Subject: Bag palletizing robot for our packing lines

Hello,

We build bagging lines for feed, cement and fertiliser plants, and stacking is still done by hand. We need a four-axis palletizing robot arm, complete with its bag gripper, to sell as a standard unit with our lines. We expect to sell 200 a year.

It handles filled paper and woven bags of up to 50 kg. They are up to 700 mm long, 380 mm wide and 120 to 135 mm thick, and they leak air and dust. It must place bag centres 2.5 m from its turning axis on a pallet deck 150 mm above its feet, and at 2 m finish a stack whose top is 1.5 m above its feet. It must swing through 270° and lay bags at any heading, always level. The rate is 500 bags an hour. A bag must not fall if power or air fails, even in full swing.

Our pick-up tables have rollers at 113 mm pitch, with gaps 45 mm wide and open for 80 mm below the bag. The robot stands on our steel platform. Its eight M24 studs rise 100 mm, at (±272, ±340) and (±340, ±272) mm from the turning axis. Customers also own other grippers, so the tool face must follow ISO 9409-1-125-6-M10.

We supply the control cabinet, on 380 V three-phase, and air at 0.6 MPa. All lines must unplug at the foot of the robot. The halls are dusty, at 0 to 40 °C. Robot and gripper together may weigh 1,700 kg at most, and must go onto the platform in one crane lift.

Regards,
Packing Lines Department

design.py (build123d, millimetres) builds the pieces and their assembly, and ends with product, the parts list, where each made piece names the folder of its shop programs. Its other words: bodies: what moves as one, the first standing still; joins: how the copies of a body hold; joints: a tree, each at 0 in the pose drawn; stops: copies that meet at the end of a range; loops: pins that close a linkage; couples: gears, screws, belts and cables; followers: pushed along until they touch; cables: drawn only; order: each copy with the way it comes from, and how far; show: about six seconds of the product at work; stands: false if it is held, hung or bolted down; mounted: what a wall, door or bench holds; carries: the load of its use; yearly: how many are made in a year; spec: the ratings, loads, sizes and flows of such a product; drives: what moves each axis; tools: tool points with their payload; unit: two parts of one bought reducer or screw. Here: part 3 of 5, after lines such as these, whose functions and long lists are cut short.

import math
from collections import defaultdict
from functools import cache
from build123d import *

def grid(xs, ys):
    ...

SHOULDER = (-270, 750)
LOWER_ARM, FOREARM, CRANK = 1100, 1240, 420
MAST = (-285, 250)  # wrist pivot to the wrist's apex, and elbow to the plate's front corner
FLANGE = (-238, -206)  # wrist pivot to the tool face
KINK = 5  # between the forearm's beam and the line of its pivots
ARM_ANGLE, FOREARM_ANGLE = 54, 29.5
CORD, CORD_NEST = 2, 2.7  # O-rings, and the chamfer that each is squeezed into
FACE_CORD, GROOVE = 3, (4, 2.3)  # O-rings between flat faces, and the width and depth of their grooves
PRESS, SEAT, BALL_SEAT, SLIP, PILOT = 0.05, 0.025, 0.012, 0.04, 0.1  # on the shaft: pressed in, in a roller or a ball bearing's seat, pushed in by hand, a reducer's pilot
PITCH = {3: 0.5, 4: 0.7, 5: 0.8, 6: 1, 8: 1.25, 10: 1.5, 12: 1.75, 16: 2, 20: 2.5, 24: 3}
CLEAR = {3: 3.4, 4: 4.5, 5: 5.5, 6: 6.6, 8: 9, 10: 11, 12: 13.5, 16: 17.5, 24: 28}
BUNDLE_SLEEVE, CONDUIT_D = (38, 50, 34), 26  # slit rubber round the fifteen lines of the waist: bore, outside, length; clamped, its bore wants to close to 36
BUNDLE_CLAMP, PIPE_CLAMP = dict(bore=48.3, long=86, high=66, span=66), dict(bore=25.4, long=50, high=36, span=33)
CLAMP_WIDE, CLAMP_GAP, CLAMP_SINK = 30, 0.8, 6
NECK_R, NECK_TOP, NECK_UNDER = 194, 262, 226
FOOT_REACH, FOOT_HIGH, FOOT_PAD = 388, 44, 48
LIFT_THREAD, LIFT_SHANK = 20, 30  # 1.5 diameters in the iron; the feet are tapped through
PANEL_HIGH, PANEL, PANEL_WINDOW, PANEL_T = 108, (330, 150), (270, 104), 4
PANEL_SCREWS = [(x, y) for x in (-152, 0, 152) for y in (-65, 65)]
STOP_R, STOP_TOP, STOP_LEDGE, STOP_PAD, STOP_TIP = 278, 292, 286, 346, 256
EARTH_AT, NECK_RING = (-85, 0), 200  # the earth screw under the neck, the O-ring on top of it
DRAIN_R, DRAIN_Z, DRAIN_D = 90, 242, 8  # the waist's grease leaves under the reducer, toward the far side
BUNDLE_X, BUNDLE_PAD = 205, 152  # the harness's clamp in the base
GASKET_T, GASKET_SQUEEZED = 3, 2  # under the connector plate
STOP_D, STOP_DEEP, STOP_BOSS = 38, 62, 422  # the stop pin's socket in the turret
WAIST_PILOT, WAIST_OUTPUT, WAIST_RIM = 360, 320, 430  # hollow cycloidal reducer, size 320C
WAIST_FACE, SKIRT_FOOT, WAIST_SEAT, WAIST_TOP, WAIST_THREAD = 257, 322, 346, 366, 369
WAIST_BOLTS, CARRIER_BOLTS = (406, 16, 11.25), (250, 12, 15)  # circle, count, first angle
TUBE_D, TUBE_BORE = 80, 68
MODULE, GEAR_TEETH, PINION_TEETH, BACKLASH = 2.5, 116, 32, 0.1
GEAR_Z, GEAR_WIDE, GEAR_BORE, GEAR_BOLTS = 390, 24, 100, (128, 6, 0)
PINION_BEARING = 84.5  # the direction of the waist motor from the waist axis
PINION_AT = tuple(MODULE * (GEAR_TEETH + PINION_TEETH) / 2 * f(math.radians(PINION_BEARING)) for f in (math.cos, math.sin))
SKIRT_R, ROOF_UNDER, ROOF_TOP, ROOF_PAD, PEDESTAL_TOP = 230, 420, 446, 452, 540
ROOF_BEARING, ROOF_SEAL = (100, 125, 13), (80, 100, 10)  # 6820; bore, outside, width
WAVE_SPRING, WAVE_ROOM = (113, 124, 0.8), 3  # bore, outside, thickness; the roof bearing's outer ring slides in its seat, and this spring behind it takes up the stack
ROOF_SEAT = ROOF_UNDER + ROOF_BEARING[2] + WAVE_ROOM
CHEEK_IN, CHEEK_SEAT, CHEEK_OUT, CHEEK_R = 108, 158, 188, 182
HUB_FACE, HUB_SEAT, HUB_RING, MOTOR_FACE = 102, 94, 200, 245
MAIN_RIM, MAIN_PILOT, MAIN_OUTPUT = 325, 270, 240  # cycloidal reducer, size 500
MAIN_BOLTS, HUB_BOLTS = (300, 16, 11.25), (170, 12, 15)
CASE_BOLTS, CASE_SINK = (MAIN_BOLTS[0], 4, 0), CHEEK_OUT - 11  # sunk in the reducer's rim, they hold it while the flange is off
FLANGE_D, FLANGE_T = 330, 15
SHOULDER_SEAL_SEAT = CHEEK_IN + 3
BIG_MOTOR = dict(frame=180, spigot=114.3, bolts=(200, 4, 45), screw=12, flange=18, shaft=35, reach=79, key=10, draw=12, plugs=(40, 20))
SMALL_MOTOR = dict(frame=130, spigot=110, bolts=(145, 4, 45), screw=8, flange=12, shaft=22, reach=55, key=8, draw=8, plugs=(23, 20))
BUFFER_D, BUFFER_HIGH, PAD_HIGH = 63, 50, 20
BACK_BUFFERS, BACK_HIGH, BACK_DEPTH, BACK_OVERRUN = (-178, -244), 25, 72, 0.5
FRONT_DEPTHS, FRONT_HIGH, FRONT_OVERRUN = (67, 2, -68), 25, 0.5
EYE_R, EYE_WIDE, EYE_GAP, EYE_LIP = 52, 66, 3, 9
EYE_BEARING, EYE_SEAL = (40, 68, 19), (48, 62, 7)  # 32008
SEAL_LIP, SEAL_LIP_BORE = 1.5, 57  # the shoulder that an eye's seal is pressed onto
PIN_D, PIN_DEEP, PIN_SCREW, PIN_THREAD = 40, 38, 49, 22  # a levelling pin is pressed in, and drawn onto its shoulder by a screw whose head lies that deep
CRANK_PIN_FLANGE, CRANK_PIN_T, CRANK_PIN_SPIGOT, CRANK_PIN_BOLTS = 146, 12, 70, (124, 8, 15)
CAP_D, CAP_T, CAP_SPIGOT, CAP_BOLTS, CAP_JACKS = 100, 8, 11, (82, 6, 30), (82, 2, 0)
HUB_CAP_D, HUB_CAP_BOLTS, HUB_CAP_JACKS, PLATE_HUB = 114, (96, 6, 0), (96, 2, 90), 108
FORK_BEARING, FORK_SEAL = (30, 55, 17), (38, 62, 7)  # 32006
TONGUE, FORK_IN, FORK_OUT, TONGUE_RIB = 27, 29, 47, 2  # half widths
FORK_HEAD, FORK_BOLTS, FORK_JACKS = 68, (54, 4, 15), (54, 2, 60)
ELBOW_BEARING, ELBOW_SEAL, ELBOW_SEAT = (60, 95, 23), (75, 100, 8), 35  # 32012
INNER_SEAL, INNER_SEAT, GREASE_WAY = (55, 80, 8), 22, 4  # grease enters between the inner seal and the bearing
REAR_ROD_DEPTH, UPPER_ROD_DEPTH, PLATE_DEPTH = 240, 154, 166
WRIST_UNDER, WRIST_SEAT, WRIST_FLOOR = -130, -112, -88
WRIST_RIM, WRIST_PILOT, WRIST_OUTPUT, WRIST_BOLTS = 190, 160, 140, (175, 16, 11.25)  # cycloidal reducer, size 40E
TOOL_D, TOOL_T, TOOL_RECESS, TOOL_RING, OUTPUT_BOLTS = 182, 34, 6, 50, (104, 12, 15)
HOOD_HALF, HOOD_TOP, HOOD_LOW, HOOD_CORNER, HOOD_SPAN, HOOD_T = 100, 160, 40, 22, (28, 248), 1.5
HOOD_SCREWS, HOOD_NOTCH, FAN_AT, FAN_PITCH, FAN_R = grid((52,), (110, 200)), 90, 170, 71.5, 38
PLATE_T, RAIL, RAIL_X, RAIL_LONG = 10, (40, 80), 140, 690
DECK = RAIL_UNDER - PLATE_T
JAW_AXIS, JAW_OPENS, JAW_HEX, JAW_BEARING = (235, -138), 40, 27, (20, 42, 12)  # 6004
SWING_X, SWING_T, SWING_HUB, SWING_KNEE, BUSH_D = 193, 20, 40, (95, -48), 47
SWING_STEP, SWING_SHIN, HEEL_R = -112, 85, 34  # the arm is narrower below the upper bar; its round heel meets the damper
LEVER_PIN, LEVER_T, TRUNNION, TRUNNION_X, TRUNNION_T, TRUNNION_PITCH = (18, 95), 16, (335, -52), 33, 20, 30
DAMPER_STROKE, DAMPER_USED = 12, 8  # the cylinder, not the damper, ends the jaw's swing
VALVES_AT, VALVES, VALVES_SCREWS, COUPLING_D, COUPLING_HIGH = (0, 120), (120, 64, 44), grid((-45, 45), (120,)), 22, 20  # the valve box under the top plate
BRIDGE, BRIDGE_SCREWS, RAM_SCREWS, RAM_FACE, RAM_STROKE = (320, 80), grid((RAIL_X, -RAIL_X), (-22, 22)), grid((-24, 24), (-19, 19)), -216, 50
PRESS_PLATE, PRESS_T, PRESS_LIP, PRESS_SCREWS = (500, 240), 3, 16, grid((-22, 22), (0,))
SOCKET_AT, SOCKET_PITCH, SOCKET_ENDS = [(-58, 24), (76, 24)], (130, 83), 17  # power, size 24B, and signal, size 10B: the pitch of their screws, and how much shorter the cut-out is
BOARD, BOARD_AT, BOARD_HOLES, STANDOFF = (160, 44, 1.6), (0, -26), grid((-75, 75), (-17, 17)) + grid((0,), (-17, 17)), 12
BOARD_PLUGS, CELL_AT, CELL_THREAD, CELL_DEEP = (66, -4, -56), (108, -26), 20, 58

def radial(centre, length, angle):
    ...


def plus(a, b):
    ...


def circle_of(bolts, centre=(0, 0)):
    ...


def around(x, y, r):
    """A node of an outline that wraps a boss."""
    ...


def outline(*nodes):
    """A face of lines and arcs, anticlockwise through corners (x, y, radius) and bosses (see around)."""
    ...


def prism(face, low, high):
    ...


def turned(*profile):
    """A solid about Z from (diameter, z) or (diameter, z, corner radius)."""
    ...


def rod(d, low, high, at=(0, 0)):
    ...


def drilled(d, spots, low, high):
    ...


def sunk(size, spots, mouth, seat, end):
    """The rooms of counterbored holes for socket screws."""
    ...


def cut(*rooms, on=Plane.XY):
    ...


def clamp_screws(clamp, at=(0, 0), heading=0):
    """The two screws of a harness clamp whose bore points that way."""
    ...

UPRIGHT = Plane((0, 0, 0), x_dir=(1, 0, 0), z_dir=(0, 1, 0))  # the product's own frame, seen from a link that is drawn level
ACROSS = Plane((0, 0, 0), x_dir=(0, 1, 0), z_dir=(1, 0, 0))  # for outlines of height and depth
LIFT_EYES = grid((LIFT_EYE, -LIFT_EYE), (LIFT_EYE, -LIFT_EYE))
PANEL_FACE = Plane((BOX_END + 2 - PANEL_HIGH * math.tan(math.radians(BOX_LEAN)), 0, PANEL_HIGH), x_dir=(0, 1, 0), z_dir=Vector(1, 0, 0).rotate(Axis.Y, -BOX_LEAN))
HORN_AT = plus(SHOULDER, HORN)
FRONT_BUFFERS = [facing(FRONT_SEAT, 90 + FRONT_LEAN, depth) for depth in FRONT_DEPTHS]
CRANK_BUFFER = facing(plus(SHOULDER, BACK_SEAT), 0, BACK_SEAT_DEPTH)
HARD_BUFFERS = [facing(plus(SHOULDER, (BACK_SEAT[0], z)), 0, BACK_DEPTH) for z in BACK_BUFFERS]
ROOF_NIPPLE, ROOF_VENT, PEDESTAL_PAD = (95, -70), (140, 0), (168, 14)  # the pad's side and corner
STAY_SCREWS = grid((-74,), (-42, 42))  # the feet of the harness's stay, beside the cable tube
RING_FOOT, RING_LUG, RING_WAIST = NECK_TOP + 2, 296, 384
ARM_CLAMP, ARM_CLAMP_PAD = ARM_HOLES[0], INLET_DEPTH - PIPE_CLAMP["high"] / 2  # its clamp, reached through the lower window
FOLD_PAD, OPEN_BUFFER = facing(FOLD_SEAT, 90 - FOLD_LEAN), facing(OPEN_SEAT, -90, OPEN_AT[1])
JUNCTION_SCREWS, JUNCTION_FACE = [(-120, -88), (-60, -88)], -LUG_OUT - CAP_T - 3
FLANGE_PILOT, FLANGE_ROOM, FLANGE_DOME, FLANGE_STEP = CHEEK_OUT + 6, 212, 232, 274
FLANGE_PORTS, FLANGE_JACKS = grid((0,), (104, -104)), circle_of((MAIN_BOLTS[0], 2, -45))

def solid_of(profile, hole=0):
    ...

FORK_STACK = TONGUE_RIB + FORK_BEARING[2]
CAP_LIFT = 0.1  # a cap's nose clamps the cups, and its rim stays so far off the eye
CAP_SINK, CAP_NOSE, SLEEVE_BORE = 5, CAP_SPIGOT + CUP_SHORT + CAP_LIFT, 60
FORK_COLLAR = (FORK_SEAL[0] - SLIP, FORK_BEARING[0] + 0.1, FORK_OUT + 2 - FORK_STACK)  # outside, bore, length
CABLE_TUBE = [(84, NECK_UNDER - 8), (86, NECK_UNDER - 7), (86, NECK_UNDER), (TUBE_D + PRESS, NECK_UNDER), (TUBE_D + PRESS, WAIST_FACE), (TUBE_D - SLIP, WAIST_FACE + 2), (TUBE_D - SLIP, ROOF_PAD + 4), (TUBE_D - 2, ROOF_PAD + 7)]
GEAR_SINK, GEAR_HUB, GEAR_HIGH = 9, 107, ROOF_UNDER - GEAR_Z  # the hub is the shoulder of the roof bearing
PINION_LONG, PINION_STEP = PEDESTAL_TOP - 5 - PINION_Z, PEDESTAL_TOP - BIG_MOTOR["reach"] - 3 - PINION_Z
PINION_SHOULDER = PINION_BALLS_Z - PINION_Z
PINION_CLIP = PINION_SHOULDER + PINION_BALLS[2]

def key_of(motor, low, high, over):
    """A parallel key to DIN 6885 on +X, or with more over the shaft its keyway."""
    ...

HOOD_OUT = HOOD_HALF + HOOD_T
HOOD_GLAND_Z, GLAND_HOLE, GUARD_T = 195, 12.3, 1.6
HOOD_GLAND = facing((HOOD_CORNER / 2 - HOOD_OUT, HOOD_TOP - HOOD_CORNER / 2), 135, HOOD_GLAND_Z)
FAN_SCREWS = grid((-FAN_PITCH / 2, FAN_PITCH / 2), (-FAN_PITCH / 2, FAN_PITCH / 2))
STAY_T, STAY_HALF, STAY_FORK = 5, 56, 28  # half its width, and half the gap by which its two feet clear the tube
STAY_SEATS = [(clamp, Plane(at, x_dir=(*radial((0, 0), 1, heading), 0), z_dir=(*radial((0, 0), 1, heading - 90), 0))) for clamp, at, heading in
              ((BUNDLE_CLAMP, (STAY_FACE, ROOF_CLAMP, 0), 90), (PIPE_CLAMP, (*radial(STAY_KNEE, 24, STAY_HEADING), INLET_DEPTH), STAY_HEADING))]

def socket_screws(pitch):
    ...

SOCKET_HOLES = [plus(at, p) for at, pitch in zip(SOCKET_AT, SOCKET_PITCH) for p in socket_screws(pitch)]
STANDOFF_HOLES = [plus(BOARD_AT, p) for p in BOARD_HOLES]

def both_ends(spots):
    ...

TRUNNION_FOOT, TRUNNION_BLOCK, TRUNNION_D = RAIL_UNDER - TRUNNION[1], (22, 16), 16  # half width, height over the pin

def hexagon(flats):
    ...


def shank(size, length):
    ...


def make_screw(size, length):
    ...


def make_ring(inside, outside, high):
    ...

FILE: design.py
@cache
def make_grommet(hole, wall):
    return turned((hole - 2 * wall, -10), (hole, -10), (hole + 0.4, -9), (hole + 0.4, 0), (hole + 14, 0), (hole + 12, 5, 2), (hole - 2 * wall, 5, 2))


@cache
def make_saddle_clamp(d, span):
    with BuildPart() as clamp:
        r, end = d / 2 + 0.5, span / 2 + 10
        add(UPRIGHT * prism(outline((end, 0), (-end, 0), (-end, -2), (-r - 2, -2), around(0, -r, r + 2), (r + 2, -2), (end, -2)), -10, 10))
        cut(UPRIGHT * prism(outline((r, 1), (-r, 1), around(0, -r, r)), -10, 10), *drilled(CLEAR[6], both_ends([(span / 2, 0)]), 0, 2))
    return clamp.part


@cache
def make_clamp_half(name):
    """Its back lies on z = 0, its bore along X."""
    size = CLAMPS[name]
    with BuildPart() as half:
        with BuildSketch():
            RectangleRounded(CLAMP_WIDE, size["long"], 4)
        extrude(amount=(size["high"] - CLAMP_GAP) / 2)
        cut(ACROSS * rod(size["bore"], -CLAMP_WIDE, CLAMP_WIDE, (0, size["high"] / 2)), *sunk(6, clamp_screws(size), 0, CLAMP_SINK, size["high"]))
    return half.part


def sockets_of(motor, length, turn):
    """The mouths of a motor's power and encoder sockets, which face -Y when turn is 0."""
    big = motor is BIG_MOTOR
    return [Rot(0, 0, turn) * Pos(0, -out, z) * Rot(90, 0, 0) for out, z in ((126 if big else 80, length - 42), (80 if big else 56, length + 20))]


@cache
def make_motor(big, length, turn=0):
    """Housing, stator, brake and encoder; the flange lies on z = 0, the shaft points to -Z."""
    motor = BIG_MOTOR if big else SMALL_MOTOR
    frame = motor["frame"]
    with BuildPart() as housing:
        with BuildSketch():
            RectangleRounded(frame, frame, frame / 9)
        extrude(amount=motor["flange"])
        with BuildSketch():
            Rectangle(frame - 12, frame - 12)
            Circle(frame / 2 - 1, mode=Mode.INTERSECT)
            for across in (0.22, 0.34):
                with Locations(*grid((0,), (-across * frame / 2, across * frame / 2))):
                    Rectangle(frame - 6, 4)  # ribs
        extrude(amount=length - 14)
        add(turned((0, -5), (motor["spigot"], -5), (motor["spigot"], length - 14), (frame - 10, length - 14), (frame - 10, length, 4), (frame / 2, length), (frame / 2 - 4, length + 42, 6), (0, length + 42)))
        for mouth, d in zip(sockets_of(motor, length, turn), motor["plugs"]):
            add([mouth * rod(d, -12, 0), mouth * prism(outline(*[(x * (d / 2 + 6), y * (d / 2 + 6), 4) for x, y in ((-1, -1), (1, -1), (1, 1), (-1, 1))]), -50, -12)])
        add(drilled(10, circle_of((frame - 28, 4, 20)), length, length + 3) + drilled(6, circle_of((frame / 2 - 26, 4, 45)), length, length + 44))  # the covers' screws
        if big:
            add([ACROSS * pad for pad in drilled(16, HOOD_SCREWS, -HOOD_HALF, HOOD_HALF)])
            cut(*[h for s in (1, -1) for h in drilled(5, HOOD_SCREWS, s * HOOD_HALF, s * (HOOD_HALF - 14))], on=ACROSS)
            add([UPRIGHT * pad for pad in drilled(22, MOTOR_EYES, -86, -60)])
            cut(*drilled(8, MOTOR_EYES, -86, -70), on=UPRIGHT)
        cut(*drilled(CLEAR[motor["screw"]], circle_of(motor["bolts"]), 0, motor["flange"]), rotor_of(motor, length, 0.1))
        cut(rod(2 * motor["shaft"], -5, -2))  # the shaft's shoulder stands proud of its seal, so a gear touches nothing else
    return housing.part


MOTOR_EYES, GEAR_NOSE = grid((-40, 40), (-50,)), 15


def rotor_of(motor, length, gap):
    journal, core = motor["shaft"] + 10 + gap, motor["frame"] * 0.55 + 10 * gap
    return turned((0, -5), (journal, -5), (journal, 30 - gap), (core, 30 - gap), (core, length - 60 + gap), (journal, length - 60 + gap), (journal, length + 20 + gap), (0, length + 20 + gap))


@cache
def make_rotor(big, length):
    motor = BIG_MOTOR if big else SMALL_MOTOR
    with BuildPart() as rotor:
        add([rotor_of(motor, length, 0), rod(motor["shaft"], -motor["reach"], 0), key_of(motor, 4 - motor["reach"], -12, 3)])
        cut(rod(motor["draw"], -motor["reach"], 28 - motor["reach"]))
    return rotor.part


@cache
def make_motor_plug(d):
    """A right-angle circular plug on its socket's mouth; the cable leaves toward -X."""
    with BuildPart() as plug:
        add(turned((d, -10), (d + 9, -10), (d + 9, 6), (d + 4, 6), (d + 4, d + 22, d / 3), (0, d + 22), (0, 0), (d, 0)))
        add(ACROSS * (Pos(0, d / 2 + 16) * turned((0, -48), (d - 4, -48), (d + 2, -44), (d + 2, -30), (d - 2, -30), (d - 2, 0), (0, 0))))
    return plug.part


@cache
def make_input_gear(big):
    """A reducer's input gear on its motor's shaft; its teeth are undrawn."""
    motor = BIG_MOTOR if big else SMALL_MOTOR
    with BuildPart() as gear:
        add(rod(1.5 * motor["shaft"], -motor["reach"] - GEAR_NOSE, -5))
        cut(rod(motor["shaft"], -motor["reach"], -5), rod(CLEAR[motor["draw"]], -motor["reach"] - GEAR_NOSE, 0), key_of(motor, -motor["reach"], -5, 3.3))
    return gear.part

def reducer_case(profile, hole, bolts, size):
    with BuildPart() as case:
        add(solid_of([(d - PILOT, z) for d, z in profile], hole))
        cut(*drilled(CLEAR[size], circle_of(bolts), profile[0][1], profile[-1][1]), rod(hole + 8, profile[0][1] + 6, profile[-1][1] - 6))
    return case.part


def carrier_profile(case, output, face, back, back_d):
    """From the output face through the case, whose main bearings hold it both ways."""
    low, high = case[0][1], case[-1][1]
    return [(output - 2, face), (output - PILOT, face + 1), (output - PILOT, low + 6.05), (output + 8, low + 6.05), (output + 8, high - 6.05), (output, high - 6.05), (output, high - 1), (back_d, high - 1), (back_d, back)]


MAIN_CASE = [(MAIN_PILOT, SHOULDER_SEAL_SEAT + 13), (MAIN_PILOT, CHEEK_SEAT), (MAIN_RIM, CHEEK_SEAT), (MAIN_RIM, CHEEK_OUT), (MAIN_PILOT, CHEEK_OUT), (MAIN_PILOT, FLANGE_PILOT - 1)]
WAIST_CASE = [(WAIST_PILOT, RING_FOOT + 17), (WAIST_PILOT, SKIRT_FOOT), (WAIST_RIM, SKIRT_FOOT), (WAIST_RIM, WAIST_SEAT), (WAIST_PILOT, WAIST_SEAT), (WAIST_PILOT, WAIST_TOP - 2)]
WRIST_CASE = [(WRIST_PILOT - 2, WRIST_UNDER - 38), (WRIST_PILOT - 2, WRIST_UNDER - 24), (WRIST_RIM, WRIST_UNDER - 24), (WRIST_RIM, WRIST_UNDER), (WRIST_PILOT, WRIST_UNDER), (WRIST_PILOT, WRIST_SEAT - 2)]
HUB_SCREW_SEAT, WRIST_FACE = HUB_SEAT + 100, FLANGE[1] + TOOL_T - TOOL_RECESS


@cache
def make_main_case():
    with BuildPart() as case:
        add(reducer_case(MAIN_CASE, MAIN_OUTPUT + 0.1, MAIN_BOLTS, 12))
        cut(*sunk(10, circle_of(CASE_BOLTS), CHEEK_OUT, CASE_SINK, CHEEK_SEAT))
    return case.part


@cache
def make_main_carrier():
    with BuildPart() as carrier:
        add(solid_of(carrier_profile(MAIN_CASE, MAIN_OUTPUT, HUB_SEAT, FLANGE_ROOM - 2, 214), 1.5 * BIG_MOTOR["shaft"] + 1))
        cut(*sunk(16, circle_of(HUB_BOLTS), FLANGE_ROOM, HUB_SCREW_SEAT, HUB_SEAT))
    return carrier.part


@cache
def make_waist_case():
    return reducer_case(WAIST_CASE, WAIST_OUTPUT + 0.1, WAIST_BOLTS, 12)


@cache
def make_waist_carrier():
    with BuildPart() as carrier:
        add(solid_of(carrier_profile(WAIST_CASE, WAIST_OUTPUT, WAIST_FACE, WAIST_TOP + 4, 270), GEAR_BORE + 0.1))
        cut(*drilled(16, circle_of(CARRIER_BOLTS), WAIST_FACE, WAIST_FACE + 30), rod(DRAIN_D + 4, WAIST_FACE, WAIST_TOP + 4, (0, DRAIN_R)))
    return carrier.part


@cache
def make_waist_input():
    with BuildPart() as sleeve:
        add(solid_of([(GEAR_BORE, 300), (GEAR_BORE, GEAR_Z - 12), (150, GEAR_Z - 12), (150, GEAR_Z), (GEAR_BORE, GEAR_Z), (GEAR_BORE, ROOF_UNDER)], TUBE_D + 4))
        add(Pos(0, 0, ROOF_UNDER) * make_ring(TUBE_D + 4, ROOF_BEARING[0] + BALL_SEAT, ROOF_BEARING[2]))
        cut(*drilled(8, circle_of(GEAR_BOLTS), GEAR_Z - 12, GEAR_Z))
    return sleeve.part


@cache
def make_wrist_case():
    return reducer_case(WRIST_CASE, WRIST_OUTPUT + 0.1, WRIST_BOLTS, 8)


@cache
def make_wrist_carrier():
    with BuildPart() as carrier:
        add(solid_of(carrier_profile(WRIST_CASE, WRIST_OUTPUT, WRIST_FACE, WRIST_SEAT + 4, 104), 1.5 * SMALL_MOTOR["shaft"] + 1))
        cut(*drilled(10, circle_of(OUTPUT_BOLTS), WRIST_FACE, WRIST_FACE + 24))
    return carrier.part


@cache
def make_fan():
    with BuildPart() as fan:
        with BuildSketch():
            RectangleRounded(80, 80, 4)
            Circle(FAN_R, mode=Mode.SUBTRACT)
            Circle(16)
            with PolarLocations(26, 7):
                Rectangle(30, 1.5, rotation=25)
        extrude(amount=-25)
        add([Pos(0, 0, -25) * make_ring(d, d + 3, 2) for d in (44, 59)])  # guard
        cut(*drilled(4, FAN_SCREWS, -25, 0))
    return fan.part


@cache
def make_fan_guard():
    with BuildPart() as guard:
        with BuildSketch():
            with PolarLocations(0, 2, 45, 180):
                Rectangle(FAN_PITCH * math.sqrt(2), GUARD_T)
            with Locations(*FAN_SCREWS):
                Circle(4.2)
                Circle(CLEAR[4] / 2, mode=Mode.SUBTRACT)
        extrude(amount=GUARD_T)
        add([Pos(0, 0, GUARD_T - 0.2) * make_ring(d, d + 2 * GUARD_T, GUARD_T) for d in range(16, 80, 15)])
    return guard.part


@cache
def make_gland():
    with BuildPart() as gland:
        add([turned(*shank(12, 8), (12, 5.5), (16.8, 5.5), (16.8, 16), (12, 22), (0, 22)), prism(hexagon(15), 0, 3.5)])
        cut(rod(3, -8, 22))
    return gland.part


@cache
def make_fan_box():
    with BuildPart() as box:
        add(ACROSS * prism(outline((44, 98, 5), (116, 98, 5), (116, 214, 5), (44, 214, 5)), -HOOD_OUT - 30, -HOOD_OUT))
        add(UPRIGHT * rod(14, 34, 136, (-HOOD_OUT - 12, -180)))  # glands
        cut(*drilled(CLEAR[5], HOOD_SCREWS, -140, 0), on=ACROSS)
    return box.part


JUNCTION_BOX = ((-134, 0), (-110, -34), 38)  # from and to in X and in height, thickness
JUNCTION_BACK = JUNCTION_FACE - JUNCTION_BOX[2]
JUNCTION_GLAND = (-80, -54, JUNCTION_BACK - 18)  # the mouth of the conduit's elbow


@cache
def make_junction_box():
    (x0, x1), (y0, y1) = JUNCTION_BOX[:2]
    with BuildPart() as box:
        add(prism(outline((x0, y0, 8), (x1, y0, 8), (x1, y1, 8), (x0, y1, 8)), JUNCTION_BACK, JUNCTION_FACE))
        x, y, z = JUNCTION_GLAND
        add([rod(28, JUNCTION_BACK, z, (x - 28, y)), ACROSS * rod(32, x - 44, x, (y, z)), Pos(x1 - 16, y0 + 12, JUNCTION_FACE) * make_screw(5, 12)])  # conduit elbow, earth screw
        cut(*drilled(CLEAR[6], JUNCTION_SCREWS, JUNCTION_BACK, 0))
    return box.part


@cache
def make_socket(pitch):
    with BuildPart() as socket:
        for size, low, high in (((pitch + 10, 43), 0, 4), ((pitch - 10, 43), 4, 26), ((pitch - SOCKET_ENDS - 2, 34), -16, 38)):
            with BuildSketch(Plane.XY.offset(low)):
                RectangleRounded(*size, 4)
            extrude(amount=high - low)
        clip = UPRIGHT * prism(outline(around(0, -14, 8), around(-2, -38, 6), around(30, -44, 6)), 21.5, 23)
        add([clip, clip.mirror(Plane.XZ)])
        cut(*drilled(CLEAR[4], socket_screws(pitch), 0, 4))
    return socket.part


def gland_of(pitch):
    return Pos(27.5 - pitch / 2, 0, 58) * Rot(18, -50, 0)


@cache
def make_cell_holder():
    with BuildPart() as holder:
        add(turned((0, -CELL_DEEP), (18, -CELL_DEEP), (18, -10), (CELL_THREAD, -10), (CELL_THREAD, 12, 2), (0, 12)))
        add(prism(hexagon(24), 0, 4))
        with Locations((0, 0, 12)):
            Box(14, 2, 4, mode=Mode.SUBTRACT)
    return holder.part


@cache
def make_cable_plug(pitch):
    gland = gland_of(pitch)
    with BuildPart() as plug:
        with BuildSketch(Plane.XY.offset(26)):
            RectangleRounded(pitch - 10, 43, 8)
        extrude(amount=56)
        fillet(plug.faces().sort_by(Axis.Z)[-1].edges(), 6)
        add([gland * rod(30, 0, 56), gland * prism(hexagon(33), 38, 50)])
        with BuildSketch(Plane.XY.offset(26)):
            RectangleRounded(pitch - SOCKET_ENDS - 2, 34, 4)
        extrude(amount=12, mode=Mode.SUBTRACT)
    return plug.part


@cache
def make_slot_nut():
    with BuildPart() as nut:
        add(Plane.XZ * prism(outline((-6, -6), (6, -6), (9.5, -2.4), (9.5, 0), (-9.5, 0), (-9.5, -2.4)), -11, 11))
        cut(rod(8, -6, 0))
    return nut.part


@cache
def make_locking_bush():
    with BuildPart() as sleeve:
        add(make_ring(JAW_BEARING[0], BUSH_D + SEAT, SWING_T))
        add(drilled(8.5, circle_of((34, 8, 0)), SWING_T, SWING_T + 5))
    return sleeve.part


ROD_EYE = math.dist(plus(JAW_AXIS, LEVER_PIN), TRUNNION)  # from the trunnions, with the jaw shut
JAW_STROKE = math.dist(plus(JAW_AXIS, tuple(Vector(LEVER_PIN).rotate(Axis.Z, JAW_OPENS))), TRUNNION) - ROD_EYE
CYLINDER_TAIL, CYLINDER_PORTS, PISTON, TIE_AT = -222, (-205, -12), (-140, -125), -96


@cache
def make_jaw_barrel():
    """Its trunnions lie on X, its rod leaves along +Z, its ports face +Y."""
    with BuildPart() as barrel:
        with BuildSketch(Plane.XY.offset(CYLINDER_TAIL)):
            RectangleRounded(64, 64, 7)
        extrude(amount=18 - CYLINDER_TAIL)
        with BuildSketch(Plane.XY.offset(CYLINDER_TAIL + 30)):
            with PolarLocations(32, 4):
                Rectangle(7, 26)
        extrude(amount=164, mode=Mode.SUBTRACT)
        add([rod(36, 18, 26), ACROSS * rod(TRUNNION_D - 0.06, -TRUNNION_X - 18, TRUNNION_X + 18), ACROSS * rod(24, 0.1 - TRUNNION_X, TRUNNION_X - 0.1)])
        add([UPRIGHT * rod(15, 30, 58, (0, -z)) for z in CYLINDER_PORTS])  # speed valves
        add([ACROSS * rod(d, 30, out, (0, CYLINDER_PORTS[0])) for d, out in ((24, 42), (10, 45))])  # the end lock's sprung bolt and its release screw
        cut(rod(50, PISTON[0], PISTON[1] + JAW_STROKE), rod(20, PISTON[1], 26), rod(50, CYLINDER_TAIL, CYLINDER_TAIL + 5), *drilled(8, grid((-23.25, 23.25), (-23.25, 23.25)), CYLINDER_TAIL, CYLINDER_TAIL + 12))
    return barrel.part


@cache
def make_cable_tie():
    """Round a jaw cylinder; it holds the reed switches' lead in its groove."""
    with BuildPart() as tie:
        with BuildSketch():
            RectangleRounded(66.4, 66.4, 8.2)
            with Locations((0, -34)):
                Rectangle(8, 6)
            RectangleRounded(64, 64, 7, mode=Mode.SUBTRACT)
        extrude(amount=4.8)
    return tie.part


@cache
def make_jaw_piston():
    with BuildPart() as piston:
        add([rod(49.9, *PISTON), rod(19.9, PISTON[1], ROD_EYE - 30), prism(hexagon(24), ROD_EYE - 46, ROD_EYE - 38)])
        add(ACROSS * prism(outline((-13, ROD_EYE - 38), (13, ROD_EYE - 38), around(0, ROD_EYE, 13)), -16, 16))
        cut(prism(outline((-20, ROD_EYE - 27), (20, ROD_EYE - 27), (20, ROD_EYE + 20), (-20, ROD_EYE + 20)), -LEVER_T / 2 - 0.2, LEVER_T / 2 + 0.2), rod(11.95, -16, 16, (0, ROD_EYE)), on=ACROSS)
    return piston.part


@cache
def make_clevis_pin():
    return turned((0, -19), (11, -19), (11.95, -18), (11.95, 16), (17, 16), (17, 19), (0, 19))


def damper_tip():
    """The height of the damper's button at rest; the heel of the open jaw's swing arm has pushed it in by DAMPER_USED."""
    return JAW_AXIS[1] + HEEL_R - DAMPER_USED / 2


@cache
def make_damper():
    with BuildPart() as damper:
        add(rod(14, 22, 100))
        cut(rod(4.1, 22, 34), rod(9.1, 34, 38 + DAMPER_STROKE))
    return damper.part


@cache
def make_damper_button():
    return turned((0, 0), (11, 0), (11, 9), (4, 9), (4, 34), (9, 34), (9, 38), (0, 38))


@cache
def make_hose_coupling():
    with BuildPart() as elbow:
        add(turned(*shank(16, PLATE_T + 10), (COUPLING_D, 0), (COUPLING_D, COUPLING_HIGH + 10, 5), (0, COUPLING_HIGH + 10)))
        add(prism(hexagon(COUPLING_D + 2), 0, 6))
    return elbow.part


@cache
def make_valve_box():
    with BuildPart() as box:
        with BuildSketch():
            with Locations(VALVES_AT):
                RectangleRounded(*VALVES[:2], 4)
        extrude(amount=-VALVES[2])
        cut(*drilled(6, VALVES_SCREWS, -14, 0), rod(16, -14, 0, VALVES_AT))
    return box.part


RAM_GUIDES = grid((-43, 43), (0,))


@cache
def make_ram_body():
    with BuildPart() as body:
        with BuildSketch(Plane.XY.offset(DECK)):
            RectangleRounded(120, 54, 3)
            with Locations(*grid((-36, -12, 12, 36), (-27, 27))):
                Rectangle(5, 6, mode=Mode.SUBTRACT)  # grooves for the reed switches
        extrude(amount=-94)
        cut(*drilled(20, RAM_GUIDES, DECK - 94, DECK - 2), rod(40, DECK - 30 - RAM_STROKE, DECK - 15), rod(16, DECK - 94, DECK - 20), *drilled(8, RAM_SCREWS, DECK - 14, DECK))
        cut(*[hole for s in (1, -1) for hole in drilled(7, grid((-24, 24), (52 - DECK, 74 - DECK)), s * 19, s * 27)], on=UPRIGHT)  # for mounting it on its side
    return body.part


@cache
def make_ram():
    with BuildPart() as ram:
        with BuildSketch(Plane.XY.offset(RAM_FACE)):
            RectangleRounded(118, 44, 3)
        extrude(amount=12)
        add([*drilled(19.9, RAM_GUIDES, RAM_FACE, DECK - 4), rod(15.9, RAM_FACE, DECK - 20), rod(39.9, DECK - 30, DECK - 15)])
        cut(*drilled(8, PRESS_SCREWS, RAM_FACE, RAM_FACE + 12))
    return ram.part


@cache
def make_air_tee():
    with BuildPart() as tee:
        add(prism(outline((-12, -10, 3), (12, -10, 3), (12, 10, 3), (-12, 10, 3)), 0, 16))
        add(ACROSS * rod(14, -28, 28, (0, 8)))
        cut(rod(CLEAR[5], 0, 16))
    return tee.part


# ================================================================ Parts list
YELLOW, RED, BLACKENED, BRIGHT, ALUMINIUM, RUBBER = "#f2bd2c paint", "#b02632 paint", "blackened steel", "steel", "aluminium", "black rubber"
IRON, DUCTILE, ALLOY, C45, AL, AL_SHEET = "cast iron", "ductile iron", "alloy steel 42CrMo4", "steel C45", "aluminium 6061-T6", "aluminium 5052-H32"
MADE = {
    "Base": (IRON, YELLOW), "Turret": (IRON, YELLOW), "Waist ring": (IRON, YELLOW), "Motor flange": (IRON, YELLOW),
    "Lower arm": (DUCTILE, YELLOW), "Crank": (DUCTILE, YELLOW), "Drive rod": (DUCTILE, YELLOW), "Forearm": (DUCTILE, YELLOW),
    "Rear rod": (DUCTILE, YELLOW), "Upper rod": (DUCTILE, YELLOW), "Elbow plate": (DUCTILE, YELLOW), "Wrist frame": ("aluminium A356", YELLOW),
    "Pivot pin": (ALLOY, BRIGHT), "Fork pin": (ALLOY, BLACKENED), "Elbow stub": (ALLOY, BLACKENED), "Elbow journal": (ALLOY, BLACKENED), "Wrist shaft": (ALLOY, BRIGHT),
    "Fork collar": (C45, BLACKENED), "Cup sleeve": (C45, BRIGHT), "Long sleeve": (C45, BRIGHT), "Pivot cap": (C45, BLACKENED), "Elbow cap": (C45, BLACKENED),
    "Cable tube": (C45, BRIGHT), "Stop pin": (ALLOY, "zinc steel"), "Tool flange": (C45, BLACKENED), "Centre gear": (ALLOY, BRIGHT), "Waist pinion": (ALLOY, BRIGHT),
    "Fan hood": ("steel DC01", RED), "Connector plate": ("mild steel S235", "black paint"), "Base board": ("FR4", "green plastic"),
    "Rail": ("aluminium 6063-T6", ALUMINIUM), "Top plate": (AL, ALUMINIUM), "Jaw plate": (AL, ALUMINIUM), "Bridge": (AL, ALUMINIUM),
    "Bearing block": (AL, ALUMINIUM), "Trunnion block": (C45, BLACKENED), "Jaw shaft": (C45, "zinc steel"), "Jaw lever": (C45, "zinc steel"),
    "Swing arm": ("mild steel S235", "zinc steel"), "Finger bar": (AL, ALUMINIUM), "Finger": ("stainless steel 304", "stainless steel"),
    "Side plate": (AL_SHEET, ALUMINIUM), "Press plate": (AL_SHEET, ALUMINIUM), "Damper bracket": ("mild steel S235", "zinc steel"),
    "Crank pin": (ALLOY, YELLOW), "Shim": ("steel DC01", BLACKENED), "Centring ring": (C45, BLACKENED), "Floor cover": ("mild steel S235", "black paint"), "Panel gasket": ("foam", RUBBER),
    "Cone spacer": (C45, BRIGHT), "Long spacer": (C45, BRIGHT), "Harness stay": ("mild steel S235", "black paint"),
}
pieces = {name: {"folder": name.lower().replace(" ", "_"), "material": material, "finish": finish} for name, (material, finish) in MADE.items()}


def threads(size, spots, start, end, on=Plane.XY, male=False, pitch=None):
    return [{"male": male, "d": size, "pitch": pitch or PITCH[size], "from": tuple((on * Pos(*at, start)).position), "to": tuple((on * Pos(*at, end)).position)} for at in spots]


def buy(name, text, finish=BRIGHT, material="steel", **more):
    pieces[name] = {"bought": text, "finish": finish, "material": material, **more}


CENTRE = [(0, 0)]

MAIN_RATIO, WAIST_RATIO, WRIST_RATIO = 159, 35.61, 81
MOTORS = {  # large frame, length of the body, turn of the sockets, kW, rated N m, kg
    "Waist": (True, 255, -90, 5.5, 35, 30), "Shoulder": (True, 290, 0, 7.5, 48, 38), "Elbow": (True, 250, 0, 4.4, 28.4, 25), "Wrist": (False, 144, 180, 1.3, 8.3, 9)}
for name, (big, length, turn, kilowatts, torque, kg) in MOTORS.items():
    motor = BIG_MOTOR if big else SMALL_MOTOR
    text = f"AC servo motor 380 V {kilowatts} kW {torque} N m at 1500 rpm, 3000 rpm at most, {motor['frame']} frame, with 24 V brake, absolute encoder, thermal protector and shaft seal"
    tapped_in = [t for mouth, d in zip(sockets_of(motor, length, turn), motor["plugs"]) for t in threads(d, CENTRE, 0, -12, mouth, True, 1.5)]
    if big:
        tapped_in += threads(8, MOTOR_EYES, -86, -70, UPRIGHT) + [t for s in (1, -1) for t in threads(5, HOOD_SCREWS, s * HOOD_HALF, s * (HOOD_HALF - 14), ACROSS)]
    buy(f"{name} motor", text, "black paint", grams=750 * kg, threads=tapped_in)
    buy(f"{name} rotor", text, grams=250 * kg, threads=threads(motor["draw"], CENTRE, -motor["reach"], 28 - motor["reach"]))

text = f"cycloidal reducer, size 500 with through bolts and four sunk holes in its rim, 4900 N m, {MAIN_RATIO}:1"
buy("Main reducer case", text, grams=15000)
buy("Main reducer carrier", text, grams=38000)
buy("Main input gear", text, grams=1300)
text = f"hollow cycloidal reducer, size 320C, 3136 N m, {WAIST_RATIO}:1"
buy("Waist reducer case", text, grams=24000)
buy("Waist reducer carrier", text, grams=52000, threads=threads(16, circle_of(CARRIER_BOLTS), WAIST_FACE, WAIST_FACE + 30))
buy("Waist input sleeve", text, grams=3500, threads=threads(8, circle_of(GEAR_BOLTS), GEAR_Z, GEAR_Z - 12))
text = f"cycloidal reducer, size 40E, 412 N m, {WRIST_RATIO}:1"
buy("Wrist reducer case", text, grams=3400)
buy("Wrist reducer carrier", text, grams=5900, threads=threads(10, circle_of(OUTPUT_BOLTS), WRIST_FACE, WRIST_FACE + 24))
buy("Wrist input gear", text, grams=300)
for name, number, seal in (("Eye", 32008, EYE_SEAL), ("Fork", 32006, FORK_SEAL), ("Elbow", 32012, ELBOW_SEAL)):
    buy(f"{name} bearing cup", f"tapered roller bearing {number}")
    buy(f"{name} bearing cone", f"tapered roller bearing {number}")
for name, text in (("Roof", "ball bearing 6820, 100 x 125 x 13"), ("Pinion", "ball bearing 6013-2RS C3, 65 x 100 x 18"), ("Jaw", "ball bearing 6004-2RS C3, 20 x 42 x 12")):
    buy(f"{name} bearing outer", text)
    buy(f"{name} bearing inner", text)
buy("Wave spring", f"wave washer for a 125 mm bearing seat, 7.5 high free, 400 N at {WAVE_ROOM}", BLACKENED, "spring steel", flexible=True)
buy("Circlip", "circlip DIN 471 65 x 2.5", BLACKENED, "spring steel", flexible=True)
SEALS = {"Eye": EYE_SEAL, "Fork": FORK_SEAL, "Elbow": ELBOW_SEAL, "Inner": INNER_SEAL, "Roof": ROOF_SEAL, "Shoulder": (MAIN_OUTPUT, MAIN_PILOT, 12), "Waist": (WAIST_OUTPUT, WAIST_PILOT, 16)}
for name, size in SEALS.items():
    buy(f"{name} seal", "radial lip seal {} x {} x {}".format(*size), RUBBER, "rubber NBR")
for d, cord in grid((68, 110, 114, 160, 270, 360), (CORD,)) + grid((TOOL_RING, HUB_RING), (FACE_CORD,)):
    buy(f"O-ring {d}", f"ORING {d}x{cord}", RUBBER, "rubber NBR")
for size, thread, high in ((7, 35, 8), (5, 25, 7)):
    buy(f"Slotted nut KM{size}", f"slotted nut KM{size}", threads=threads(thread, CENTRE, 0, high, pitch=1.5))
    buy(f"Tab washer MB{size}", f"tab washer MB{size}")
text = f"swivel lifting eye M{LIFT_THREAD} x {LIFT_SHANK}, forged alloy steel to EN 1677-1, working load 2.3 t in any direction"
buy("Lifting eye", text, "zinc steel")
buy("Lifting eye screw", text, "zinc steel", threads=threads(LIFT_THREAD, CENTRE, 0, -LIFT_SHANK, male=True))
buy("Motor eye", "eye bolt DIN 580 M8", "zinc steel", threads=threads(8, CENTRE, 0, -13, male=True))
buy("Anchor stud", "anchor stud M24, standing 100 above its platform", BLACKENED, threads=threads(24, CENTRE, 100, 40, male=True))
buy("Anchor washer", "ISO7089 M24", "zinc steel")
buy("Anchor nut", "high nut DIN 6330 M24", BLACKENED, threads=threads(24, CENTRE, 0, 36))
buy("Grease nipple", "grease nipple DIN 71412 M8", "zinc steel", threads=threads(8, CENTRE, 0, -6, male=True))
buy("Relief valve", "grease relief valve with M8 taper thread, opens at 0.03 MPa", "zinc steel", threads=threads(8, CENTRE, 0, -7, male=True))
buy("Vent plug", "screw plug M8 with sealing ring", "zinc steel", threads=threads(8, CENTRE, 0, -6, male=True))
buy("Earth lug", "serrated ring lug M8 for a 6 mm2 earth wire", "zinc steel", "copper")
for name, high, shore, modulus in (("Buffer", BUFFER_HIGH, 95, 55), ("Fold pad", PAD_HIGH, 95, 55), ("Back buffer", BACK_HIGH, 95, 55), ("Front buffer", FRONT_HIGH, 98, 75)):
    buy(name, f"polyurethane stop buffer {BUFFER_D} x {high}, {shore} Shore A (E {modulus} MPa), with steel base and M10 stud", RUBBER, "TPU", threads=threads(10, CENTRE, 0, -16, male=True))
buy("Drain plug", "taper plug DIN 906 M12", "zinc steel", threads=threads(12, CENTRE, 0, -10, male=True))
buy("Grommet", "grommet for a 40 mm hole", RUBBER, "rubber NBR")
buy("Tube grommet", "grommet for a 68 mm hole", RUBBER, "rubber NBR")
buy("Conduit clamp", "saddle clamp for 26 mm conduit", "zinc steel")
CLAMPS = {"Bundle clamp": BUNDLE_CLAMP, "Roof clamp": BUNDLE_CLAMP, "Shoulder clamp": PIPE_CLAMP}
for name, clamp in CLAMPS.items():
    buy(name, f"half of a pipe clamp DIN 3015-1, bore {clamp['bore']}", "black plastic", "PA6")
buy("Bundle sleeve", "slit rubber sleeve {} x {} x {}".format(*BUNDLE_SLEEVE), RUBBER, "rubber NBR")
buy("Power plug", "right-angle motor plug M40, keyed, 3 phases, earth and brake, 630 V 70 A", "black plastic", "aluminium", grams=380, threads=threads(BIG_MOTOR["plugs"][0], CENTRE, -10, 0, pitch=1.5))
buy("Wrist plug", "right-angle motor plug M23, keyed, 3 phases, earth and brake, 630 V 28 A", "black plastic", "aluminium", grams=130, threads=threads(SMALL_MOTOR["plugs"][0], CENTRE, -10, 0, pitch=1.5))
buy("Small plug", "right-angle circular encoder plug, size 14, keyed", "black plastic", "aluminium", grams=90, threads=threads(BIG_MOTOR["plugs"][1], CENTRE, -10, 0, pitch=1.5))
text = "size 24B, 500 V, six modules: 9 contacts of 70 A, 4 of 16 A, 12 of 10 A, and earth"
buy("Base socket", f"heavy-duty bulkhead connector with locking clip, {text}", "grey paint", "aluminium", grams=480)
buy("Cable plug", f"heavy-duty hood connector with gland, {text}", "grey paint", "aluminium", grams=620)
text = "size 10B, three modules: 50 contacts of 4 A, and air"
buy("Signal socket", f"heavy-duty bulkhead connector with locking clip, {text}", "grey paint", "aluminium", grams=220)
buy("Signal plug", f"heavy-duty hood connector with gland, {text}", "grey paint", "aluminium", grams=330)
buy("Cell holder", "sealed panel battery holder with screw cap and an ER14505 cell, 3.6 V", "black plastic", "PA6", grams=35, threads=threads(CELL_THREAD, CENTRE, 0, -10, male=True, pitch=1))
buy("Standoff", f"STANDOFF M3x{STANDOFF}")
buy("Fan", "fan 80 x 25 with finger guard, 24 V 3 W", "black plastic", "PBT", grams=90, threads=threads(4, FAN_SCREWS, 0, -25))
buy("Fan guard", "wire guard for an 80 mm fan", "chrome")
buy("Hood gland", "GLAND M12", "black plastic", "PA6")
buy("Gland nut", "ISO4035 M12x1.5", "zinc steel")
buy("Fan box", "terminal box with two glands", "black plastic", "PA6", grams=120)
buy("Junction box", "junction box with terminals, conduit elbow and an outlet for the spiral hose", "black paint", "aluminium", grams=350)
buy("Valve box", "valve terminal with two 5/2 impulse solenoid valves 24 V 2 W, non-return valve, regulator for the press plate, silencers, pressure switch and IO-Link inputs", "black paint", "aluminium", grams=650,
    threads=threads(6, VALVES_SCREWS, 0, -14) + threads(16, [VALVES_AT], 0, -14, pitch=1.5))
buy("Dowel", "ISO2338 10x24")
buy("Slot nut", "T-slot nut M8", "zinc steel", threads=threads(8, CENTRE, 0, -6))
buy("Locking bush", "keyless locking bush 20 x 47", BLACKENED)
buy("Set screw", "ISO4026 M8x12", BLACKENED)
buy("Shaft screw", "ISO4026 M12x25", BLACKENED)
buy("Nut M8", "ISO4032 M8", "zinc steel")
buy("Damper nut", "ISO4035 M14x1.5", BLACKENED)
buy("Side stud", "cup-head screw M8 x 150, threaded to the head", "zinc steel", threads=threads(8, CENTRE, 0, -150, male=True))
buy("Press screw", "ISO7380 M8x12", "zinc steel")
text = f"hydraulic shock absorber M14 x 1.5, stroke {DAMPER_STROKE}, with return spring"
buy("Damper", text, BLACKENED, grams=70, threads=threads(14, CENTRE, 22, 100, male=True, pitch=1.5))
buy("Damper button", text, BLACKENED, grams=10)
text = f"pneumatic cylinder 50 x 125, stroke limited to {JAW_STROKE:.0f} by a stop tube, with an end lock that holds 1340 N with the rod in, front trunnions, clevis, speed valves and reed switches"
buy("Jaw cylinder", text, ALUMINIUM, "aluminium", grams=1500)
buy("Jaw piston", text, grams=650)
buy("Cable tie", "cable tie 4.8 x 300", "white plastic", "PA6")
buy("Cable marker", "marker ring for a 26 mm cable", "white plastic", "PA6")
buy("Clevis pin", "clevis pin 12 with spring clip")
text = f"guided pneumatic cylinder 40 x {RAM_STROKE} with reed switches"
buy("Press cylinder", text, ALUMINIUM, "aluminium", grams=1400, threads=threads(8, RAM_SCREWS, DECK, DECK - 14))
buy("Press ram", text, grams=1000, threads=threads(8, PRESS_SCREWS, RAM_FACE, RAM_FACE + 12))
buy("Hose coupling", "swivel elbow M16 x 1.5 for a spiral air hose with three wires", "black paint", "aluminium", grams=60, threads=threads(16, CENTRE, 0, -PLATE_T - 10, male=True, pitch=1.5))
buy("Air tee", "push-in tee fitting for 8 mm tube", "dark grey plastic", "PBT", grams=25)

# ================================================================ Assembly, in its order
places, bodies, joins, order = defaultdict(list), {"base": []}, [], []
benches = [order]
OVER = Rot(180, 0, 0)


def level(at, angle=0, depth=0):
    """The frame of a link: at is (x, z)."""
    return Location(Plane((at[0], -depth, at[1]), x_dir=(1, 0, 0), z_dir=(0, -1, 0))) * Rot(0, 0, angle)


def up(z):
    return Pos(0, 0, z)


def spots_on(frame, spots, z, turn=Rot()):
    return [frame * Pos(*at, z) * turn for at in spots]


def point(frame, *at):
    return tuple(round(v, 3) for v in (frame * Pos(*at or (0, 0, 0))).position)


def way_of(frame, sign=1):
    return tuple(round(sign * v, 6) + 0 for v in frame.z_axis.direction)


def place(piece, body, at):
    places[piece].append(at)
    name = f"{piece}-{len(places[piece])}"
    bodies.setdefault(body, []).append(name)
    return name


def step(names, way, travel):
    benches[-1].append({"put": names, "from": way, "travel": travel} if benches[-1] else {"put": names})


def fit(piece, body, frames, travel=60, way=1, join=None):
    """Puts copies in, each from its own +Z (way 1), its -Z, or from a direction; returns their names."""
    frames = frames if isinstance(frames, list) else [frames]
    names, steps = [place(piece, body, at) for at in frames], defaultdict(list)
    for name, at in zip(names, frames):
        steps[way if isinstance(way, tuple) else way_of(at, way)].append(name)
    for direction, together in steps.items():
        step(together, direction, travel)
    joins.extend([name, *join] for name in names if join)
    return names if names[1:] else names[0]


def bolt(size, length, body, frames, travel=0):
    """Socket screws, put in with thread locker; those of the reducers are class 12.9."""
    name = f"Screw M{size}x{length}"
    pieces[name] = {"bought": f"ISO4762 M{size}x{length}", "finish": YELLOW if (size, length) == (12, 70) else "zinc steel"}  # the reducers' screws are painted with the castings
    return fit(name, body, frames, travel or length + 2)


def seal_face(ring, body, face):
    fit(f"O-ring {ring}", body, face * up(-GROOVE[1] / 2), 15)


def aside():
    benches.append([])


def bring(name, *path, **more):
    """Puts in what was built aside; path: its moves, from its place outward."""
    steps = benches.pop()
    benches[-1] += [{"group": name, "steps": steps}, {"put": [f"@{name}"], "path": path, **more}]


def body_of(copy):
    return next(body for body, names in bodies.items() if copy in names)


def fit_bearing(kind, housing, shaft, at, way, travel):
    outer, inner = (place(f"{kind} bearing {ring}", body_of(host), at) for ring, host in (("cup", housing), ("cone", shaft)))
    step([outer, inner], way, travel)
    joins.append([outer, housing, "press"])


def float_bearing(kind, body, shaft, at, travel):
    """A ball bearing pressed onto its shaft on the bench; its outer ring will go into a seat of that body."""
    outer, inner = place(f"{kind} bearing outer", body, at), place(f"{kind} bearing inner", body_of(shaft), at)
    step([outer, inner], way_of(at), travel)
    joins.append([inner, shaft, "press"])
    return outer


def lock(size, shaft, at):
    fit(f"Tab washer MB{size}", body_of(shaft), at, 20)
    fit(f"Slotted nut KM{size}", body_of(shaft), at * up(1.25), 20)


def press_pin(host, frame):
    """A levelling pin, for an eye whose inner face lies on frame."""
    pin = fit("Pivot pin", body_of(host), frame, 45, join=(host, "press"))
    bolt(12, 30, body_of(host), frame * up(-EYE_GAP - PIN_SCREW) * OVER)
    return pin


def line_eye(eye, pin, frame, wide=EYE_WIDE):
    """On the bench, for an eye whose inner face lies on frame: its seal, and of a pair of bearings all but the outer cone."""
    body, width = body_of(eye), EYE_BEARING[2]
    fit("Eye seal", body, frame * up(SEAL_LIP), wide + 5, join=(eye, "press"))
    if wide >= EYE_WIDE:
        fit_bearing("Eye", eye, pin, frame * up(EYE_LIP + width) * OVER, way_of(frame), wide)
        fit("Long sleeve" if wide == PLATE_HUB else "Cup sleeve", body, frame * up(EYE_LIP + width), wide)
        fit("Eye bearing cup", body, frame * up(wide - CAP_SPIGOT - width), 35, join=(eye, "press"))


def close_eye(eye, pin, frame, keyed, wide=EYE_WIDE):
    """Closes an eye that has been slid onto its pin; keyed is its inner face in the pin's frame."""
    body, width, last = body_of(eye), EYE_BEARING[2], wide - CAP_SPIGOT
    lid, bolts, spacer = ("Elbow cap", HUB_CAP_BOLTS, "Long spacer") if wide == PLATE_HUB else ("Pivot cap", CAP_BOLTS, "Cone spacer")
    if wide >= EYE_WIDE:
        fit(spacer, body_of(pin), frame * up(EYE_LIP + width), wide)
        fit("Eye bearing cone", body_of(pin), frame * up(last - width), 35)
    else:
        fit_bearing("Eye", eye, pin, frame * up(last - width), way_of(frame), 35)
    lock(7, pin, keyed * up(last))
    fit("O-ring 68", body, frame * up(wide - 0.8), 10)
    fit(lid, body, frame * up(wide + CAP_LIFT), 20)
    bolt(6, 12, body, spots_on(frame, circle_of(bolts), wide + CAP_LIFT + CAP_T - CAP_SINK))


def line_tongue(kind, housing, fork, frame, seat, face):
    """A bearing and a seal from each side, before the housing goes into the body fork, whose pin slides through the cones."""
    for side in (frame, frame * OVER):
        cup, cone = place(f"{kind} bearing cup", body_of(housing), side * up(seat)), place(f"{kind} bearing cone", fork, side * up(seat))
        step([cup, cone], way_of(side), 40)
        joins.append([cup, housing, "press"])
        fit(f"{kind} seal", body_of(housing), side * up(face) * OVER, 15, -1, (housing, "press"))


def pin_fork(body, frame):
    keyed = frame * OVER * Rot(0, 0, -2 * FORK_BOLTS[2])
    pin = fit("Fork pin", body, keyed, 120, -1)
    bolt(5, 12, body, spots_on(frame, circle_of(FORK_BOLTS), FORK_OUT + CAP_T - CAP_SINK))
    fit("Fork collar", body, keyed * up(FORK_STACK), 45)
    lock(5, pin, keyed * up(FORK_STACK + FORK_COLLAR[2]))


def earth_screw(body, at, travel=20):
    fit("Earth lug", body, at, travel)
    bolt(8, 16, body, at * up(1.5), travel)
    return at


def clamp_harness(piece, body, seat, travel=40):
    """A two-piece clamp on its seat, with its bore along X; a bundle's has a sleeve in it."""
    size = CLAMPS[piece]
    lower = fit(piece, body, seat, travel)
    if size is BUNDLE_CLAMP:
        fit("Bundle sleeve", body, seat * up(size["high"] / 2) * ACROSS.location * up(-BUNDLE_SLEEVE[2] / 2), travel, way_of(seat), (lower, "clamp"))
    fit(piece, body, seat * up(size["high"]) * OVER, travel, -1)
    bolt(6, size["high"] - CLAMP_SINK + 10, body, spots_on(seat, clamp_screws(size), size["high"] - CLAMP_SINK))


plug_frames = {}

def mount_motor(name, body, at):
    """The motor with its gear, screws and plugs, and on a large one the fan hood."""
    big, length, turn = MOTORS[name][:3]
    motor, spinning = BIG_MOTOR if big else SMALL_MOTOR, f"{name.lower()} rotor"
    fit(f"O-ring {int(motor['spigot'])}", body, at * up(-0.8), 10)
    aside()
    step([place(f"{name} motor", body, at), place(f"{name} rotor", spinning, at * (PINION_TURN if name == "Waist" else Rot()))], None, 0)
    if name == "Waist":
        teeth = at * PINION_TURN * up(-5 - PINION_LONG)
        aside()
        pinion = fit("Waist pinion", spinning, teeth)
        float_bearing("Pinion", body, pinion, teeth * up(PINION_SHOULDER), PINION_LONG)
        fit("Circlip", spinning, teeth * up(PINION_CLIP), PINION_LONG)
        bring("waist pinion", way_of(at, -90))
        fit("Pinion washer", spinning, at * up(-motor["reach"] - 3) * OVER, 90)
        bolt(motor["draw"], 30, spinning, at * up(-motor["reach"] - 7) * OVER)
    else:
        fit("Main input gear" if big else "Wrist input gear", spinning, at, 90, -1)
        bolt(motor["draw"], 30, spinning, at * up(-motor["reach"] - GEAR_NOSE) * OVER)
    if name in ("Shoulder", "Elbow"):
        fit("Motor eye", body, spots_on(at * UPRIGHT.location, MOTOR_EYES, -86, OVER), 20)
    bring(f"{name.lower()} drive", *([way_of(at, 200)] if big else [way_of(at, 103), (0, 250, 0)]))
    for seat in spots_on(at, circle_of(motor["bolts"]), motor["flange"]):
        bolt(motor["screw"], 35 if big else 25, body, seat, length + 50)
    plug_frames[name] = [at * mouth * Rot(0, 0, 180 * (name == "Waist")) for mouth in sockets_of(motor, length, turn)]
    for plug, mouth in zip(("Power plug" if big else "Wrist plug", "Small plug"), plug_frames[name]):
        fit(plug, body, mouth, 15)
    if big:
        roof, wall = at * UPRIGHT.location * Pos(0, -FAN_AT, HOOD_TOP), at * ACROSS.location
        aside()
        fit("Fan hood", body, at)
        fit("Fan", body, roof * up(-HOOD_T), 130, -1)
        fit("Fan guard", body, roof, 10)
        bolt(4, 10, body, spots_on(roof, FAN_SCREWS, GUARD_T))
        fit("Hood gland", body, at * HOOD_GLAND.location, 15)
        fit("Gland nut", body, at * HOOD_GLAND.location * up(-HOOD_T) * OVER, 15)
        bring(f"{name.lower()} hood", way_of(roof, 70))
        bolt(5, 12, body, spots_on(wall, HOOD_SCREWS, HOOD_OUT))
        fit("Fan box", body, at, 10, way_of(wall, -1))
        bolt(5, 40, body, spots_on(wall, HOOD_SCREWS, -HOOD_OUT - 30, OVER))


buy("Pinion washer", "washer DIN 440 for M12", "zinc steel")
BEAM_ANGLE = FOREARM_ANGLE + KINK
ELBOW = radial(SHOULDER, LOWER_ARM, ARM_ANGLE)
WRIST = radial(ELBOW, -FOREARM, FOREARM_ANGLE)
PINION_TURN = Rot(0, 0, PINION_BEARING + 180 + 180 / PINION_TEETH)
floor, panel, side_view = Location(), PANEL_FACE.offset(GASKET_SQUEEZED).location, level((0, 0))
near_cheek, far_cheek = level(SHOULDER), level(SHOULDER) * Rot(0, 180, 0)
arm_frame, crank_frame, beam_frame, wrist_frame = level(SHOULDER, ARM_ANGLE), level(SHOULDER, BEAM_ANGLE), level(WRIST, BEAM_ANGLE), level(WRIST)
drive_rod_frame, rear_rod_frame = level(radial(SHOULDER, CRANK, BEAM_ANGLE), ARM_ANGLE), level(HORN_AT, ARM_ANGLE, REAR_ROD_DEPTH)
elbow_frame, upper_rod_frame = level(ELBOW, ARM_ANGLE), level(plus(WRIST, MAST), FOREARM_ANGLE, UPPER_ROD_DEPTH)
horn_eye, corner_eye = (rear_rod_frame * Pos(x, 0, -EYE_WIDE / 2) for x in (0, LOWER_ARM))
crank_pin_frame = crank_frame * Pos(CRANK, 0, -EYE_WIDE / 2)
axis_4 = Pos(WRIST[0] + FLANGE[0], 0, WRIST[1])
tool = axis_4 * up(FLANGE[1])
motor_frames = {"Waist": Pos(*PINION_AT, PEDESTAL_TOP) * Rot(0, 0, -90), "Shoulder": near_cheek * up(MOTOR_FACE), "Elbow": far_cheek * up(MOTOR_FACE), "Wrist": axis_4 * up(WRIST_FLOOR)}
ABOVE, BELOW = (0, 0, 1), (0, 0, -1)

# ---- Base and connector plate
fit("Base", "base", floor)
seal_face(NECK_RING, "base", up(WAIST_FACE))
base_earth = earth_screw("base", Pos(*EARTH_AT, NECK_UNDER) * OVER * Rot(0, 0, 90))
clamp_harness("Bundle clamp", "base", Pos(BUNDLE_X, 0, BUNDLE_PAD) * OVER, 170)
fit("Drain plug", "base", UPRIGHT.location * Pos(0, -DRAIN_Z, NECK_R), 15)
# The robot is lifted with the waist at +34, the other axes at 0, the brakes on and the gripper empty. Four 2.2 m slings rise from the eyes, clear of
# motors and rods, to the rigger's spreader frame, 800 square; the hook stands 2.5 m above that, over the centre of mass. No sling goes straight to the hook.
lift_frames = spots_on(floor, LIFT_EYES, FOOT_PAD)
for k, at in enumerate(lift_frames, 1):
    step([place("Lifting eye screw", "base", at), place("Lifting eye", f"lifting eye {k}", at * Rot(0, 0, 40 * (at.position.X > 0)))], ABOVE, LIFT_SHANK + 3)
aside()
fit("Connector plate", "base", panel)
fit("Standoff", "base", spots_on(panel, STANDOFF_HOLES, PANEL_T, OVER), 15, -1, ("Connector plate-1", "press"))
board_frame = panel * Pos(*BOARD_AT, PANEL_T - STANDOFF) * OVER
fit("Base board", "base", board_frame, 20)
bolt(3, 6, "base", spots_on(board_frame, BOARD_HOLES, BOARD[2]))
socket_frames = spots_on(panel, SOCKET_AT, PANEL_T)
sockets = [fit(piece, "base", at, 25) for piece, at in zip(("Base socket", "Signal socket"), socket_frames)]
bolt(4, 8, "base", spots_on(panel, SOCKET_HOLES, PANEL_T + 4))
fit("Cell holder", "base", panel * Pos(*CELL_AT, PANEL_T), 65)
fit("Panel gasket", "base", panel * up(-GASKET_T), 65, -1)
bring("connector plate", way_of(panel, 70))
bolt(6, 16, "base", spots_on(panel, PANEL_SCREWS, PANEL_T))

# ---- Waist
aside()
fit("Turret", "turret", side_view)
fit("Wave spring", "turret", up(ROOF_SEAT - WAVE_ROOM), 130, -1)
fit("O-ring 360", "turret", up(WAIST_SEAT + 0.8), 40, -1)
aside()
step([place("Waist reducer case", "turret", floor), place("Waist reducer carrier", "base", floor), place("Waist input sleeve", "centre gear", Rot(0, 0, PINION_BEARING))], None, 0)
fit("Centre gear", "centre gear", Rot(0, 0, PINION_BEARING) * up(GEAR_Z))
bolt(8, 25, "centre gear", spots_on(Rot(0, 0, PINION_BEARING), circle_of(GEAR_BOLTS), GEAR_Z + GEAR_WIDE - GEAR_SINK))
float_bearing("Roof", "turret", "Waist input sleeve-1", up(ROOF_UNDER), 20)
bring("waist reducer", (0, 0, -130))
fit("O-ring 360", "turret", up(SKIRT_FOOT - 0.8), 70, -1)
fit("Waist ring", "turret", floor, 80, -1)
bolt(12, 70, "turret", spots_on(floor, circle_of(WAIST_BOLTS), RING_LUG, OVER))
fit("Waist seal", "turret", up(RING_FOOT + 1), 30, -1, ("Waist ring-1", "press"))
fit("Stop pin", "turret", Pos(-STOP_R, 0, STOP_PAD), STOP_DEEP + 5, -1)
bolt(12, 30, "turret", Pos(-STOP_R, 0, STOP_BOSS))
fit("Front buffer", "turret", [side_view * seat.location for seat in FRONT_BUFFERS], 20)
fit("Buffer", "turret", side_view * CRANK_BUFFER.location, 20)
fit("Back buffer", "turret", [side_view * seat.location for seat in HARD_BUFFERS], 20)
fit("Grease nipple", "turret", Pos(*ROOF_NIPPLE, ROOF_TOP - 1), 10)
fit("Vent plug", "turret", Pos(*ROOF_VENT, ROOF_TOP - 1), 10)
horn_pin = press_pin("Turret-1", horn_eye)
bring("turret", (0, 0, 80))
bolt(16, 55, "base", spots_on(floor, circle_of(CARRIER_BOLTS), NECK_UNDER, OVER))
fit("Cable tube", "base", floor, 470, -1, ("Base-1", "press"))
fit("Roof seal", "turret", up(ROOF_PAD - 1) * OVER, 25, -1, ("Turret-1", "press"))
fit("Tube grommet", "base", [up(CABLE_TUBE[-1][1]), up(CABLE_TUBE[0][1]) * OVER], 15, join=("Cable tube-1", "press"))
fit("Harness stay", "turret", side_view, 30, ABOVE)
bolt(8, 16, "turret", spots_on(floor, STAY_SCREWS, ROOF_PAD + STAY_T))
roof_seat, stay_seat = (side_view * seat.location for _, seat in STAY_SEATS)
clamp_harness("Roof clamp", "turret", roof_seat)
clamp_harness("Shoulder clamp", "turret", stay_seat)
mount_motor("Waist", "turret", motor_frames["Waist"])

# ---- Shoulder: each link is hung between the cheeks and bolted through its reducer
for name, cheek, link, link_frame in (("Elbow", far_cheek, "Crank", crank_frame), ("Shoulder", near_cheek, "Lower arm", arm_frame)):
    fit("Shoulder seal", "turret", cheek * up(SHOULDER_SEAL_SEAT), 90, join=("Turret-1", "press"))
    fit("O-ring 270", "turret", cheek * up(CHEEK_SEAT - 0.8), 40)
    output = link_frame * (OVER if link == "Crank" else Rot())
    step([place("Main reducer case", "turret", cheek), place("Main reducer carrier", link.lower(), output)], way_of(cheek), 130)
    bolt(10, 35, "turret", spots_on(cheek, circle_of(CASE_BOLTS), CASE_SINK))
    aside()
    fit(link, link.lower(), link_frame)
    if link == "Crank":
        crank_pin = fit("Crank pin", "crank", crank_pin_frame, 45, join=("Crank-1", "press"))
        bolt(10, 35, "crank", spots_on(crank_pin_frame, circle_of(CRANK_PIN_BOLTS), -EYE_GAP), 110)
    seal_face(HUB_RING, link.lower(), output * up(HUB_SEAT))
    bring(link.lower(), way_of(cheek, HUB_SEAT - HUB_FACE - 0.5), (0, 0, 400))
    bolt(16, 120, link.lower(), spots_on(output, circle_of(HUB_BOLTS), HUB_SCREW_SEAT))
    fit("O-ring 270", "turret", cheek * up(CHEEK_OUT + 0.8), 30)
    fit("Motor flange", "turret", cheek, 40)
    bolt(12, 70, "turret", spots_on(cheek, circle_of(MAIN_BOLTS), CHEEK_OUT + FLANGE_T))
    for piece, at in zip(("Vent plug", "Grease nipple"), spots_on(cheek, FLANGE_PORTS, FLANGE_DOME - 1)):
        fit(piece, "turret", at, 10)
    mount_motor(name, "turret", motor_frames[name])
fit("Buffer", "lower arm", arm_frame * OPEN_BUFFER.location, 20)
fit("Fold pad", "lower arm", arm_frame * FOLD_PAD.location, 20)
arm_seat = arm_frame * Pos(*ARM_CLAMP, ARM_CLAMP_PAD)
